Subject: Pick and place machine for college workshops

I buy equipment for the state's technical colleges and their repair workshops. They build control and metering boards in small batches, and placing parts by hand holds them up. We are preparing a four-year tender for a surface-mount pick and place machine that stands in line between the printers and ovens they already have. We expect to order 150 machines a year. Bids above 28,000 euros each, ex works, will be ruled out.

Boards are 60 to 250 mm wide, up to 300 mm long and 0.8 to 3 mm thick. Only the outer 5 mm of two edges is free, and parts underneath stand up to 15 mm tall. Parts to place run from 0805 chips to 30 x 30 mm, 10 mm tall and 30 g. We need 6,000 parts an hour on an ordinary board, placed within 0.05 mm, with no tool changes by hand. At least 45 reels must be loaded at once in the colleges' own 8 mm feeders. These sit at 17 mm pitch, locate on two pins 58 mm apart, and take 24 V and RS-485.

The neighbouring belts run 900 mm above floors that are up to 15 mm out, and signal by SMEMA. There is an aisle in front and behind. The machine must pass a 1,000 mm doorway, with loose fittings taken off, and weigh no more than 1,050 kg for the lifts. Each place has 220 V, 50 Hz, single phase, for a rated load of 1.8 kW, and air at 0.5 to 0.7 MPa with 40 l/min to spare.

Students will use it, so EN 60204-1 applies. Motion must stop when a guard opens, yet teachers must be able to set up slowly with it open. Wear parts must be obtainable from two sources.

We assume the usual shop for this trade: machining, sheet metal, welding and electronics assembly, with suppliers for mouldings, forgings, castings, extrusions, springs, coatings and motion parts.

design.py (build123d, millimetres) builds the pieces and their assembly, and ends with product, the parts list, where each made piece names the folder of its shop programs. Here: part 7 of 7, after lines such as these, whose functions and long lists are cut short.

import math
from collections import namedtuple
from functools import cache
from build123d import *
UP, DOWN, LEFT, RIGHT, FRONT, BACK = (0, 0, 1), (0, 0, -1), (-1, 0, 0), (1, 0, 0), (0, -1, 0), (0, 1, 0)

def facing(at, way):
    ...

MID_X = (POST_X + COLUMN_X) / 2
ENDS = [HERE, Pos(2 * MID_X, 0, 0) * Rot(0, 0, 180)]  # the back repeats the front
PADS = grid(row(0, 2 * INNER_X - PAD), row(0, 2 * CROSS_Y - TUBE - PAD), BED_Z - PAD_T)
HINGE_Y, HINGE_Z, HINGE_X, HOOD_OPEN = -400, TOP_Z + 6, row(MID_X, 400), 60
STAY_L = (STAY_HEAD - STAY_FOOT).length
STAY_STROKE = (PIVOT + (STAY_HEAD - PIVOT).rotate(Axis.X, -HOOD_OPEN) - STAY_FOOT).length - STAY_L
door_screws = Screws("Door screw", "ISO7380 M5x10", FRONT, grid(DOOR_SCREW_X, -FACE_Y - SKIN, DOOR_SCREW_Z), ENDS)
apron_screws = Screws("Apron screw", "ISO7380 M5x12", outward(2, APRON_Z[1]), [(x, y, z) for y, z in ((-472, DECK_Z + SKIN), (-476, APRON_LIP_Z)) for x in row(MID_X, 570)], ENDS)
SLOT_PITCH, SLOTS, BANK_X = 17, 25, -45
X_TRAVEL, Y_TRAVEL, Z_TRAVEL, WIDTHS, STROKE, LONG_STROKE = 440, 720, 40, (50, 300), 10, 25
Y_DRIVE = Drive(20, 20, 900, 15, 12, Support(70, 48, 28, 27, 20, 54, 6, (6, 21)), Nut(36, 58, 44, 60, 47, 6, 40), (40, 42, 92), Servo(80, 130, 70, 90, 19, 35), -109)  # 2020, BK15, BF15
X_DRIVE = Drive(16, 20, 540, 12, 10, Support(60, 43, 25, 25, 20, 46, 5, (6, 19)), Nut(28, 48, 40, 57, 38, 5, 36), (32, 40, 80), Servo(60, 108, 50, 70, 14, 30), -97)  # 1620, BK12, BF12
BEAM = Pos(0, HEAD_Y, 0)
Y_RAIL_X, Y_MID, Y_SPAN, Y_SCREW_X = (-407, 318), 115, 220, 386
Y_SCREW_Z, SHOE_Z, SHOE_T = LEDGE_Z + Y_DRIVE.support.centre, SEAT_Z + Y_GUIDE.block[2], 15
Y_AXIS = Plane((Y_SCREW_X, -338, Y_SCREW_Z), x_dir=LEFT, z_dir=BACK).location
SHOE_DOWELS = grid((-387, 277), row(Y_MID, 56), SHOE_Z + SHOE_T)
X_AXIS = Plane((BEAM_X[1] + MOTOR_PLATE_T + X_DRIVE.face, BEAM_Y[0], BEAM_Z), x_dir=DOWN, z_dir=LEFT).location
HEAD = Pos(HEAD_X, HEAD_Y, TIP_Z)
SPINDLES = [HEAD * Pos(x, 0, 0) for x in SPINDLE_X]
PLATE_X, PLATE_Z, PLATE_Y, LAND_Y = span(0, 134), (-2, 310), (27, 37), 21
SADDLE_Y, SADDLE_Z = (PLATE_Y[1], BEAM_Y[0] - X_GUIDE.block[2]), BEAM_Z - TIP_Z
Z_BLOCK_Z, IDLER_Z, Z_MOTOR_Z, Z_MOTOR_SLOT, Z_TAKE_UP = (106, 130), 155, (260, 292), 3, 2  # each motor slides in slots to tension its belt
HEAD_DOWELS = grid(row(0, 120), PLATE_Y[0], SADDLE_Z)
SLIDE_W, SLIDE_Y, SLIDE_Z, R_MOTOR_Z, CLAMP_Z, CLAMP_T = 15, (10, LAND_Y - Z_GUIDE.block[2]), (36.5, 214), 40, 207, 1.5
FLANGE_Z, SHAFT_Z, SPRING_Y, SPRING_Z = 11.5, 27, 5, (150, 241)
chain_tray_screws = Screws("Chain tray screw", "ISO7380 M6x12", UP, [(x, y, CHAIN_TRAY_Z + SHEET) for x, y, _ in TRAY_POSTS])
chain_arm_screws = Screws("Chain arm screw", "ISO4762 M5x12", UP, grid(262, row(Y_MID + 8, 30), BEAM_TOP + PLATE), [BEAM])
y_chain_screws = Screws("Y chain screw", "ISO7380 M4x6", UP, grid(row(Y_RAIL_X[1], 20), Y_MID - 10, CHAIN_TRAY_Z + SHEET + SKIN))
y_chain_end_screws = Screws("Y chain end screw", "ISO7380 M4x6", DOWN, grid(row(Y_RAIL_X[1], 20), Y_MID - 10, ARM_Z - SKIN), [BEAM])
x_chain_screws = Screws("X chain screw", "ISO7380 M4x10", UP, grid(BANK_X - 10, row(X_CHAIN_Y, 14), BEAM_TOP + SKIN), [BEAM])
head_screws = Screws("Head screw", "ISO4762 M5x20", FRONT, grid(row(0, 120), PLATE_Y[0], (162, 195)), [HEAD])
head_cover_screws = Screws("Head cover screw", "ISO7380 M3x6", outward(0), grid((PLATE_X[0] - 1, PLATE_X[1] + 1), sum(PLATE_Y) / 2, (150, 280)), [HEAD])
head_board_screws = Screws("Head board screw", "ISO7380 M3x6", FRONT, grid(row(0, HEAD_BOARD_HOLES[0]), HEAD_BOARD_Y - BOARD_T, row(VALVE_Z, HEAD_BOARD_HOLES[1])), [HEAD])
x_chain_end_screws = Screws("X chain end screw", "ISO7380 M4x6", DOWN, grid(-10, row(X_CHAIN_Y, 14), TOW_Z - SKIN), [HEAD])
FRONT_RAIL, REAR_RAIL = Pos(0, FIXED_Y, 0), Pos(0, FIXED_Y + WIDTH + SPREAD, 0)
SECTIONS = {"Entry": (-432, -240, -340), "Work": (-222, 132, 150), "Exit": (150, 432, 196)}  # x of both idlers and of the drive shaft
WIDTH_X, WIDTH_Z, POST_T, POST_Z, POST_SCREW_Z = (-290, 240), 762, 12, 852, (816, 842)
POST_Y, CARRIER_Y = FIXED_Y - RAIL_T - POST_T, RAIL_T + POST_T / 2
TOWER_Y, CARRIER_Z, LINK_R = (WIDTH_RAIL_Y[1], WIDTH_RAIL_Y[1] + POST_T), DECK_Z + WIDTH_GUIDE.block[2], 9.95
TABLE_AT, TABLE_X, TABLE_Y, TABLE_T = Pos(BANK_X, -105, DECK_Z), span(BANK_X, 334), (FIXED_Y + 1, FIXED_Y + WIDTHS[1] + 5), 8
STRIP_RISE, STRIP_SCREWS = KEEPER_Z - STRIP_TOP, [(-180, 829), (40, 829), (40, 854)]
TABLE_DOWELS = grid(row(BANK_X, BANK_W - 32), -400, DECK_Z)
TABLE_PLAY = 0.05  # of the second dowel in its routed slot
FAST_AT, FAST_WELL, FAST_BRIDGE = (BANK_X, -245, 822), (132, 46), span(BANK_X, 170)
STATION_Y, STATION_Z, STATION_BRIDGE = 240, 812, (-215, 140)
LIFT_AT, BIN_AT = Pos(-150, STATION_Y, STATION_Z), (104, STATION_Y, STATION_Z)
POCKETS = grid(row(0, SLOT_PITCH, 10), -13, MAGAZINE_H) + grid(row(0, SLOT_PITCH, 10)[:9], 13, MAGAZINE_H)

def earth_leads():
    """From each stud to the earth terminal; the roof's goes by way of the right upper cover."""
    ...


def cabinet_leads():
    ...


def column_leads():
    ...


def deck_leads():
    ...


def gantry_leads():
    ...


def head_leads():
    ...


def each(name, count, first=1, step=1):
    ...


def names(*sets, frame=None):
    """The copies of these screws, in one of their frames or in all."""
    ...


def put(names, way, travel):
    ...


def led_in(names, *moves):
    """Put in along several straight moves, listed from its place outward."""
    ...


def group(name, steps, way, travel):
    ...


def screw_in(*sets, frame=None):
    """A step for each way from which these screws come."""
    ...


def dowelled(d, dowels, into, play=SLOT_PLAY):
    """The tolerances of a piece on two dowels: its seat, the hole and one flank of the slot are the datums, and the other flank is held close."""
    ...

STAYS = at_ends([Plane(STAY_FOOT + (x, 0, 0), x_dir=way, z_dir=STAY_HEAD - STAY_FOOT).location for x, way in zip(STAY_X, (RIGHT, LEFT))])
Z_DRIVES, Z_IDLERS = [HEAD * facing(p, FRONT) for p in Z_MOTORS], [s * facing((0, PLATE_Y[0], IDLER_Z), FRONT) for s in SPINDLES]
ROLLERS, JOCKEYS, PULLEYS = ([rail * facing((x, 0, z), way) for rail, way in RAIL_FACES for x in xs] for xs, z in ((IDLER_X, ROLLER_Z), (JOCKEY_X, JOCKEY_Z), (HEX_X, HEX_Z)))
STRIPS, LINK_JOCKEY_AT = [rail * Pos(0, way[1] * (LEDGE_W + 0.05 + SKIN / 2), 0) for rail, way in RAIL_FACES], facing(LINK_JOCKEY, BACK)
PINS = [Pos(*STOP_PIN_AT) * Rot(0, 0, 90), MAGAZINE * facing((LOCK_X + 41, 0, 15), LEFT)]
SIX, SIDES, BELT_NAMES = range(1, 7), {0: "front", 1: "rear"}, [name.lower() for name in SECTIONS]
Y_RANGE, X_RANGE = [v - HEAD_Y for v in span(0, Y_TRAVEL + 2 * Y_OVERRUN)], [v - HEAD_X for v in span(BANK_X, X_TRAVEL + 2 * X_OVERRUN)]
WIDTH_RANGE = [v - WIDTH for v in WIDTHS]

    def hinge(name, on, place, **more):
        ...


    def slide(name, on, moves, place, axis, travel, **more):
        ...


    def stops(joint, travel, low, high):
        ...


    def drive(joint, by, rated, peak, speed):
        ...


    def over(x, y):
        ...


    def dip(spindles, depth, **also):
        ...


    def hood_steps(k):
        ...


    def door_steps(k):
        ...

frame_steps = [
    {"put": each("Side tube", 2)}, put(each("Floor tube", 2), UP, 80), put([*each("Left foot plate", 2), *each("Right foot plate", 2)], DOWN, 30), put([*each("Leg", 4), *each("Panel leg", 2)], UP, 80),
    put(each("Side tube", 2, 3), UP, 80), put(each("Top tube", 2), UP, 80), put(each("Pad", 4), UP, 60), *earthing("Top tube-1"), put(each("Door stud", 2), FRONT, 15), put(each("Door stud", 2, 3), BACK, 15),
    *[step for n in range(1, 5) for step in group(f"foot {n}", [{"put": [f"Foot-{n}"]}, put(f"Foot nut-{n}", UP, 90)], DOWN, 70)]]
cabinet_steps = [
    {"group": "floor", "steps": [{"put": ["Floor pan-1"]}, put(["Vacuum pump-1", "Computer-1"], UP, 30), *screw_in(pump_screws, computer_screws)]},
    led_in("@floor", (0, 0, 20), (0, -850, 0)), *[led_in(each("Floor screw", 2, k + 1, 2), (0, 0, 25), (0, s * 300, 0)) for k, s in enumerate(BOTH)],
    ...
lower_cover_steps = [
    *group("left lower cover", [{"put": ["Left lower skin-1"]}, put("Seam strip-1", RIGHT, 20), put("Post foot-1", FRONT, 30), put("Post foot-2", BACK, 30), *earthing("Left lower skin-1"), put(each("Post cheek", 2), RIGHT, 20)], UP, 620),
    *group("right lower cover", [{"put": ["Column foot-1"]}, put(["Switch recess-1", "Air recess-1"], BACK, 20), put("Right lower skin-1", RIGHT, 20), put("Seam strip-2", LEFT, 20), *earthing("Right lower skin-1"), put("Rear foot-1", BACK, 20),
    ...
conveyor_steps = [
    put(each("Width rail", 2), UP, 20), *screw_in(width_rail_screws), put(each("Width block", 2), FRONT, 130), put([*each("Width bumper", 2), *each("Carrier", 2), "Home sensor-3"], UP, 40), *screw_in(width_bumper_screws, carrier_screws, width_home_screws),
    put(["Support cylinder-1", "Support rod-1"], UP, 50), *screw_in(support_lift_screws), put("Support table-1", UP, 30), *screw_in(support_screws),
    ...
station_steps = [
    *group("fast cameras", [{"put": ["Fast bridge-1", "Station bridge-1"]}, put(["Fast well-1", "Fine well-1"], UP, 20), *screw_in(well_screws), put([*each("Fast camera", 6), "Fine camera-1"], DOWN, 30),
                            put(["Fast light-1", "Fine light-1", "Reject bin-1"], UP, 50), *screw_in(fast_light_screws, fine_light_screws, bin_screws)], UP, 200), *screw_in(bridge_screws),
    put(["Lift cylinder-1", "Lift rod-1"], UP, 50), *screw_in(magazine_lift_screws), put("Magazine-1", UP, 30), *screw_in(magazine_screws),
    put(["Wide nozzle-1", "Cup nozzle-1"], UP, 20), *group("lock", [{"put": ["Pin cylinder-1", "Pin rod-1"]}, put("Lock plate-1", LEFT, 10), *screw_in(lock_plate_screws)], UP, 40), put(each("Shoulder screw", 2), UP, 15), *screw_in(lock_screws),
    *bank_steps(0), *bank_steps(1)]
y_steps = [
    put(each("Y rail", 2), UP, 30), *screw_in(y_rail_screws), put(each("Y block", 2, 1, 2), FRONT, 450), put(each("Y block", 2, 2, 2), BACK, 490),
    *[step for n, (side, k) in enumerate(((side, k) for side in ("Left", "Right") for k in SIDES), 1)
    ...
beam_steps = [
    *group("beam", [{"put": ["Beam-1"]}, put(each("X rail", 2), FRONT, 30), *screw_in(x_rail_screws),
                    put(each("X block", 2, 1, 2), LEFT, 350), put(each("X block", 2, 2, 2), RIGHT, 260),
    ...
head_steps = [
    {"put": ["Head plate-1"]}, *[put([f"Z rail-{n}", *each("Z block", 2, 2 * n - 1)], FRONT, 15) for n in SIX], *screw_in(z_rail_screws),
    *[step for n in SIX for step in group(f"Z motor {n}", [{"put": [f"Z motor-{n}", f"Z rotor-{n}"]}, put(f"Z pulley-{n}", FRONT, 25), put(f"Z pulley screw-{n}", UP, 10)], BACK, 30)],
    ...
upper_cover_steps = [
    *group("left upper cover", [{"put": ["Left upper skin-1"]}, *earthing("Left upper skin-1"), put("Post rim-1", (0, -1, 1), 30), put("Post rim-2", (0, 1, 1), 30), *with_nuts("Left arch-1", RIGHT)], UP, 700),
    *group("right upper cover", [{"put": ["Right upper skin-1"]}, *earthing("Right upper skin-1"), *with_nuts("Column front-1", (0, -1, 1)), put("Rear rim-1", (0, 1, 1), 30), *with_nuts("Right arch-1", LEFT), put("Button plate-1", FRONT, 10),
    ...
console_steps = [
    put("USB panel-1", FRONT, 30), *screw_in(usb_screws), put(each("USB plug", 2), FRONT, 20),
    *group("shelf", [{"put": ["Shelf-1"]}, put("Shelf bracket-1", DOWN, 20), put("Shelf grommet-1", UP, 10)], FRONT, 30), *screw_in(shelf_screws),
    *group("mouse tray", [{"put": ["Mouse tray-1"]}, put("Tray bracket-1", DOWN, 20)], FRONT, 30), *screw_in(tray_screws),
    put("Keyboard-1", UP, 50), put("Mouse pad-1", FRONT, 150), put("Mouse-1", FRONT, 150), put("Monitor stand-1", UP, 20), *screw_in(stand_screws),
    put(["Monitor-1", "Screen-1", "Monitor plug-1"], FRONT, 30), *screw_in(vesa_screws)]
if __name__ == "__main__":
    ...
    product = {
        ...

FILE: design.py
        "joints": [
            slide("Y", "frame", "beam", BEAM * Pos(0, Y_MID, SHOE_Z), BACK, Y_RANGE), hinge("Y screw", "frame", Y_AXIS),
            slide("X", "beam", "head", HEAD * Pos(0, SADDLE_Y[1], SADDLE_Z), RIGHT, X_RANGE), hinge("X screw", "beam", BEAM * X_AXIS),
            *[slide(f"Z{n}", "head", f"slide {n}", SPINDLES[n - 1] * Pos(0, LAND_Y, sum(Z_BLOCK_Z) / 2), UP, (-Z_TRAVEL, 0)) for n in SIX],
            *[hinge(f"R{n}", f"slide {n}", SPINDLES[n - 1] * Pos(0, 0, R_MOTOR_Z), range=[-180, 180]) for n in SIX],
            *[hinge(f"Z motor {n}", "head", Z_DRIVES[n - 1]) for n in SIX], *[hinge(f"Z idler {n}", "head", Z_IDLERS[n - 1]) for n in SIX],
            slide("width", "frame", "rear rail", REAR_RAIL * Pos(0, CARRIER_Y, CARRIER_Z), BACK, WIDTH_RANGE),
            *[hinge(name, "frame", facing((x, POST_Y, WIDTH_Z), BACK)) for name, x in zip(("width screw", "width motor"), WIDTH_X)],
            *[hinge(f"{name} belt", "frame", place) for name, place in zip(BELT_NAMES, PULLEYS)],
            *[slide(f"{name} spline", f"{name} belt", f"{name} rear pulley", place, BACK, WIDTH_RANGE) for name, place in zip(BELT_NAMES, PULLEYS[3:])],
            *[hinge(f"idler {n}", "frame" if n < 7 else "rear rail", place) for n, place in enumerate(ROLLERS, 1)],
            *[hinge(f"jockey {n}", "frame" if n < 4 else "rear rail", place) for n, place in enumerate(JOCKEYS, 1)], hinge("link jockey", "frame", LINK_JOCKEY_AT),
            *[slide(f"{side} clamp", ("frame", "rear rail")[k], f"{side} clamp", STRIPS[k] * Pos(BANK_X, 0, STRIP_SCREWS[0][1]), UP, (0, STRIP_RISE)) for k, side in SIDES.items()],
            slide("support", "frame", "support", TABLE_AT, UP, (0, LONG_STROKE)), slide("stop", "frame", "stop", PINS[0], UP, (0, LONG_STROKE)),
            slide("magazine", "frame", "magazine", LIFT_AT, UP, (0, STROKE)), slide("lock", "magazine", "lock", PINS[1], LEFT, (0, STROKE)),
            *[hinge(f"{side} hood", "frame", ENDS[k] * facing((MID_X, HINGE_Y, HINGE_Z), LEFT), range=[0, HOOD_OPEN], holds_by=[f"Gas spring tube-{2 * k + 1}", f"Gas spring rod-{2 * k + 1}"]) for k, side in SIDES.items()],
            *[hinge(f"gas spring tube {n}", "frame", place * Rot(0, 90, 0)) for n, place in enumerate(STAYS, 1)],
            *[slide(f"gas spring rod {n}", f"gas spring tube {n}", f"gas spring rod {n}", place, Plane(place).z_dir, (0, STAY_STROKE)) for n, place in enumerate(STAYS, 1)],
        ],
        "stops": [
            *stops("Y", Y_RANGE, ["Right shoe-1", "Y bumper-3"], ["Right shoe-1", "Y bumper-4"]), *stops("X", X_RANGE, ["Saddle-1", "X bumper-1"], ["Saddle-1", "X bumper-2"]),
            *[stop for n in SIX for stop in stops(f"Z{n}", (-Z_TRAVEL, 0), *[[block, "Head plate-1"] for block in each("Z block", 2, 2 * n - 1)])],
            *stops("width", WIDTH_RANGE, ["Width block-1", "Width bumper-1"], ["Width block-1", "Left tower-1"]),
            *[stop for joint, unit, stroke in (("support", "Support", LONG_STROKE), ("stop", "Stop", LONG_STROKE), ("magazine", "Lift", STROKE), ("lock", "Pin", STROKE))
              for stop in stops(joint, (0, stroke), *[[f"{unit} rod-1", f"{unit} cylinder-1"]] * 2)],
            *[stop for k, side in SIDES.items() for stop in stops(f"{side} clamp", (0, STRIP_RISE), [f"Clamp strip-{k + 1}", f"Strip screw-{3 * k + 1}"], [f"Clamp strip-{k + 1}", f"Keeper-{5 * k + 3}"])],
            *[stop for k, side in SIDES.items() for stop in stops(f"{side} hood", (0, HOOD_OPEN), [f"Hood bow-{k + 2}", f"Hood buffer-{k + 2}"], [f"Hood leaf-{2 * k + 1}", "Roof-1"])],
        ],
        "loops": [
            *[{"between": [f"gas spring rod {n}", f"{SIDES[n > 2]} hood"], "at": (place * Pos(0, 0, STAY_L)).position, "axis": RIGHT} for n, place in enumerate(STAYS, 1)],
            *[{"between": [f"{name} rear pulley", "rear rail"], "at": place.position, "axis": BACK} for name, place in zip(BELT_NAMES, PULLEYS[3:])],
        ],
        "couples": [
            {"follows": "Y screw", "drive": "Y", "ratio": -360 / Y_DRIVE.lead, "between": ["Y ball screw-1", "Y ball nut-1"], "unit": True},
            {"follows": "X screw", "drive": "X", "ratio": 360 / X_DRIVE.lead, "between": ["X ball screw-1", "X ball nut-1"], "unit": True},
            {"follows": "width motor", "drive": "width", "ratio": -180, "between": ["Width rotor-1", "Right nut-1"], "unit": True},
            {"follows": "width screw", "drive": "width motor", "between": each("Link pulley", 2), "belt": "Link belt-1"},
            *[{"follows": f"Z motor {n}", "drive": f"Z{n}", "ratio": 360 / 32, "between": [f"Belt clamp-{n}", f"Z pulley-{n}"], "belt": f"{('Long', 'Short')[n % 2]} Z belt-{(n + 1) // 2}"} for n in SIX],
            *[{"follows": f"Z idler {n}", "drive": f"Z motor {n}", "between": [f"Z idler-{n}", f"Z pulley-{n}"], "belt": f"{('Long', 'Short')[n % 2]} Z belt-{(n + 1) // 2}"} for n in SIX],
            *[{"follows": f"idler {k + 1}", "drive": f"{BELT_NAMES[k % 6 // 2]} belt", "between": [f"Idler-{k + 1}", f"Belt pulley-{k // 2 + 1}"], "belt": f"{list(SECTIONS)[k % 6 // 2]} belt-{k // 6 + 1}"} for k in range(12)],
            *[{"follows": f"jockey {k + 1}", "drive": f"{BELT_NAMES[k % 3]} belt", "between": [f"Jockey-{k + 1}", f"Belt pulley-{k + 1}"], "belt": f"{list(SECTIONS)[k % 3]} belt-{k // 3 + 1}", "crossed": True} for k in range(6)],
            {"follows": "link jockey", "drive": "width motor", "between": ["Link jockey-1", "Link pulley-2"], "belt": "Link belt-1"},
        ],
        "followers": [{"joint": f"{side} clamp", "between": [f"Clamp strip-{k + 1}", "Support table-1"], "toward": -1} for k, side in SIDES.items()],
        "springs": [{"copy": f"Z spring-{n}", "from": [f"slide {n}", (SPINDLES[n - 1] * Pos(0, SPRING_Y, SPRING_Z[0] + 1.2)).position], "to": ["head", (SPINDLES[n - 1] * Pos(0, SPRING_Y, SPRING_Z[1] - 1.2)).position]} for n in SIX],
        "bends": [[chain, tow] for chain, screws in (("Y chain-1", y_chain_end_screws), ("X chain-1", x_chain_end_screws)) for tow in names(screws)],  # each carrier rolls as its end is towed

        "drives": [
            drive("Y", ["Y motor-1", "Y rotor-1"], 670, 2000, 1200), drive("X", ["X motor-1", "X rotor-1"], 355, 1070, 1200),  # 2.4 and 1.27 N m on a lead of 20, at 90 %
            *[drive(f"Z{n}", [f"Z motor-{n}", f"Z rotor-{n}"], 16, 23, 600) for n in SIX], *[drive(f"R{n}", [f"R motor-{n}", f"R shaft-{n}"], 0.015, 0.02, 2400) for n in SIX],
            *[drive(f"{name} belt", [f"Belt motor-{n}", f"Belt rotor-{n}"], 0.3, 0.4, 1800) for n, name in enumerate(BELT_NAMES, 1)], drive("width", ["Width motor-1", "Width rotor-1"], 500, 800, 20),
            drive("support", ["Support cylinder-1", "Support rod-1"], 220, 310, 50), drive("magazine", ["Lift cylinder-1", "Lift rod-1"], 220, 310, 100),  # at 0.5 and 0.7 MPa
            drive("stop", ["Stop cylinder-1", "Stop rod-1"], 35, 50, 100), drive("lock", ["Pin cylinder-1", "Pin rod-1"], 35, 50, 100),
        ],
        "tools": [{"on": f"Nozzle-{n}", "at": SPINDLES[n - 1].position, "payload_kg": 0.03} for n in SIX],  # for heavy parts a spindle fetches the cup nozzle
        # Mains, 220 V 9 A: gland, isolator, breaker C16, filter, terminals; from there the logic supply, computer and pump, and two contactors in series.
        # These feed both servo drives and the stepper supply. Both stop buttons and both hood switches drop them, and the dump valve, through the safety relay,
        #   which watches their mirror contacts. The key switch lets a hood stand open for setting up, at the drives' low speed.
        # Y and X servos (4.2 and 2.8 A, 13 and 8.5 A peak): a drive each, with motor, encoder and limit sensor leads; no brakes, a drive that drops shorts its motor.
        # 24 V 18 A, stepper supply, by the fuse terminals: the four-axis drive (8 A; three belt motors 1.5 A, width motor 2 A) and the head board (12 A, 1.5 mm2). This switches
        #   the six R motors (0.5 A, a driver each), six valves and two ring lights, reads the vacuum sensors, and feeds the Z motors' own drivers (1 A) on two bus leads.
        # 24 V 14 A, logic supply, by the fuse terminals: safety relay, input module and monitor (2 A each), both feeder boards (6 A each) and the control board (5 A).
        #   This steps the drives, switches valve bank, beacon and camera lights, feeds the fans, and reads the home, board and pressure sensors, the buttons and the relay.
        #   Each servo's command lead carries 24 V and 0 V, for the drive's alarm output and its limit sensor.
        #   On its bus are the head, the front feeders and the input module, which reads the width's home sensor and the cylinders' reed switches, and works both SMEMA sockets.
        #   The rear feeders have a bus of their own, as both banks use the same 25 addresses.
        # 5 V, the computer's USB: nine cameras, keyboard and mouse.
        # Earth: a lead to the panel, the frame, the casting, each side cover, the roof and each door.
        # Air, 0.5 to 0.7 MPa: regulator (its lubricator stays dry), pressure switch, dump valve, valve bank, four cylinders; the fifth valve feeds the head's blow-off through a regulator at 0.03 MPa.
        # Vacuum: pump to the head's manifold by 8 mm hose, and a filter to each spindle.
        "cables": [*cabinet_leads(), *earth_leads(), *column_leads(), *deck_leads(), *gantry_leads(), *head_leads()],
        "order": [
            *frame_steps, *cabinet_steps, *lower_cover_steps, put("Casting-1", UP, 120),
            *[led_in(f"Bed screw-{k + 1}", (0, 0, -100), (-x / 2, 0, 0), (0, 2 * y, 0)) for k, (x, y, _) in enumerate(PADS)], *conveyor_steps, *station_steps, *y_steps, *beam_steps,
            *group("head", head_steps, FRONT, 80), *screw_in(head_screws), put("Head board-1", FRONT, 20), *screw_in(head_board_screws), put("Head cover-1", FRONT, 130), *screw_in(head_cover_screws),
            put(each("Tray post", 2), UP, 30), put("Chain tray-1", UP, 30), put("Chain arm-1", LEFT, 100), *screw_in(chain_tray_screws, chain_arm_screws), {"put": ["Y chain-1", "X chain-1"], "in_place": "wound"},
            *[led_in(names(screws), (0, 0, 30 * s), (0, 700, 0)) for screws, s in ((y_chain_screws, 1), (y_chain_end_screws, -1), (x_chain_screws, 1), (x_chain_end_screws, -1))], *upper_cover_steps,
            *[put(f"Apron-{k + 1}", way, 260) for k, way in enumerate((FRONT, BACK))], *screw_in(apron_screws),
            *door_steps(0), *door_steps(1), *screw_in(door_screws),
            *hood_steps(0), *hood_steps(1), *console_steps,
        ],
        "show": [
            {"move": {"front hood": HOOD_OPEN, "width": 80, "stop": LONG_STROKE}, "seconds": 0.7},
            {"move": {**{f"{name} belt": 1080 for name in BELT_NAMES}, **over(BANK_X + 4.5 * SLOT_PITCH, -330)}, "seconds": 0.6},
            *dip(SIX, 36, support=LONG_STROKE),
            {"move": over(*FAST_AT[:2]), "seconds": 0.4},
            {"move": {**over(-170, -110), **{f"R{n}": (-1) ** n * 180 for n in SIX}}, "seconds": 0.5},
            *dip((1, 3, 5), 29),
            {"move": over(110, -50), "seconds": 0.4},
            *dip((2, 4, 6), 29),
            {"move": {**over(LIFT_AT.position.X + 2 * SLOT_PITCH, STATION_Y + POCKETS[0][1]), "magazine": STROKE, "lock": STROKE, "support": 0, "stop": 0}, "seconds": 0.6},
            *dip(SIX, 39),
            {"move": {**{f"{name} belt": 2160 for name in BELT_NAMES}, **{f"R{n}": 0 for n in SIX}, "X": 0, "Y": 0, "magazine": 0, "lock": 0}, "seconds": 0.6},
            {"move": {"front hood": 0, "width": 0}, "seconds": 0.6},
        ],
        "tolerances": {"Feeder table": dowelled(10, TABLE_DOWELS, UP, TABLE_PLAY), "Head plate": dowelled(6, [(x, PLATE_Y[1], z) for x, _, z in HEAD_DOWELS], FRONT),
                       "Left shoe": dowelled(10, SHOE_DOWELS[:2], DOWN), "Right shoe": dowelled(10, SHOE_DOWELS[2:], DOWN)},
        "spec": {"grams": 910000, "volts": 220, "watts": 1800, "mates": [["Monitor stand-1", "VESA 75"]],
                 "flows": [{"of": "air", "bar": 0.8, "in": (SPINDLES[0] * Pos(0, 0, R_MOTOR_Z + 45)).position, "out": (SPINDLES[0] * Pos(0, 0, FLANGE_Z)).position, "bore": 0.8}]},
    }
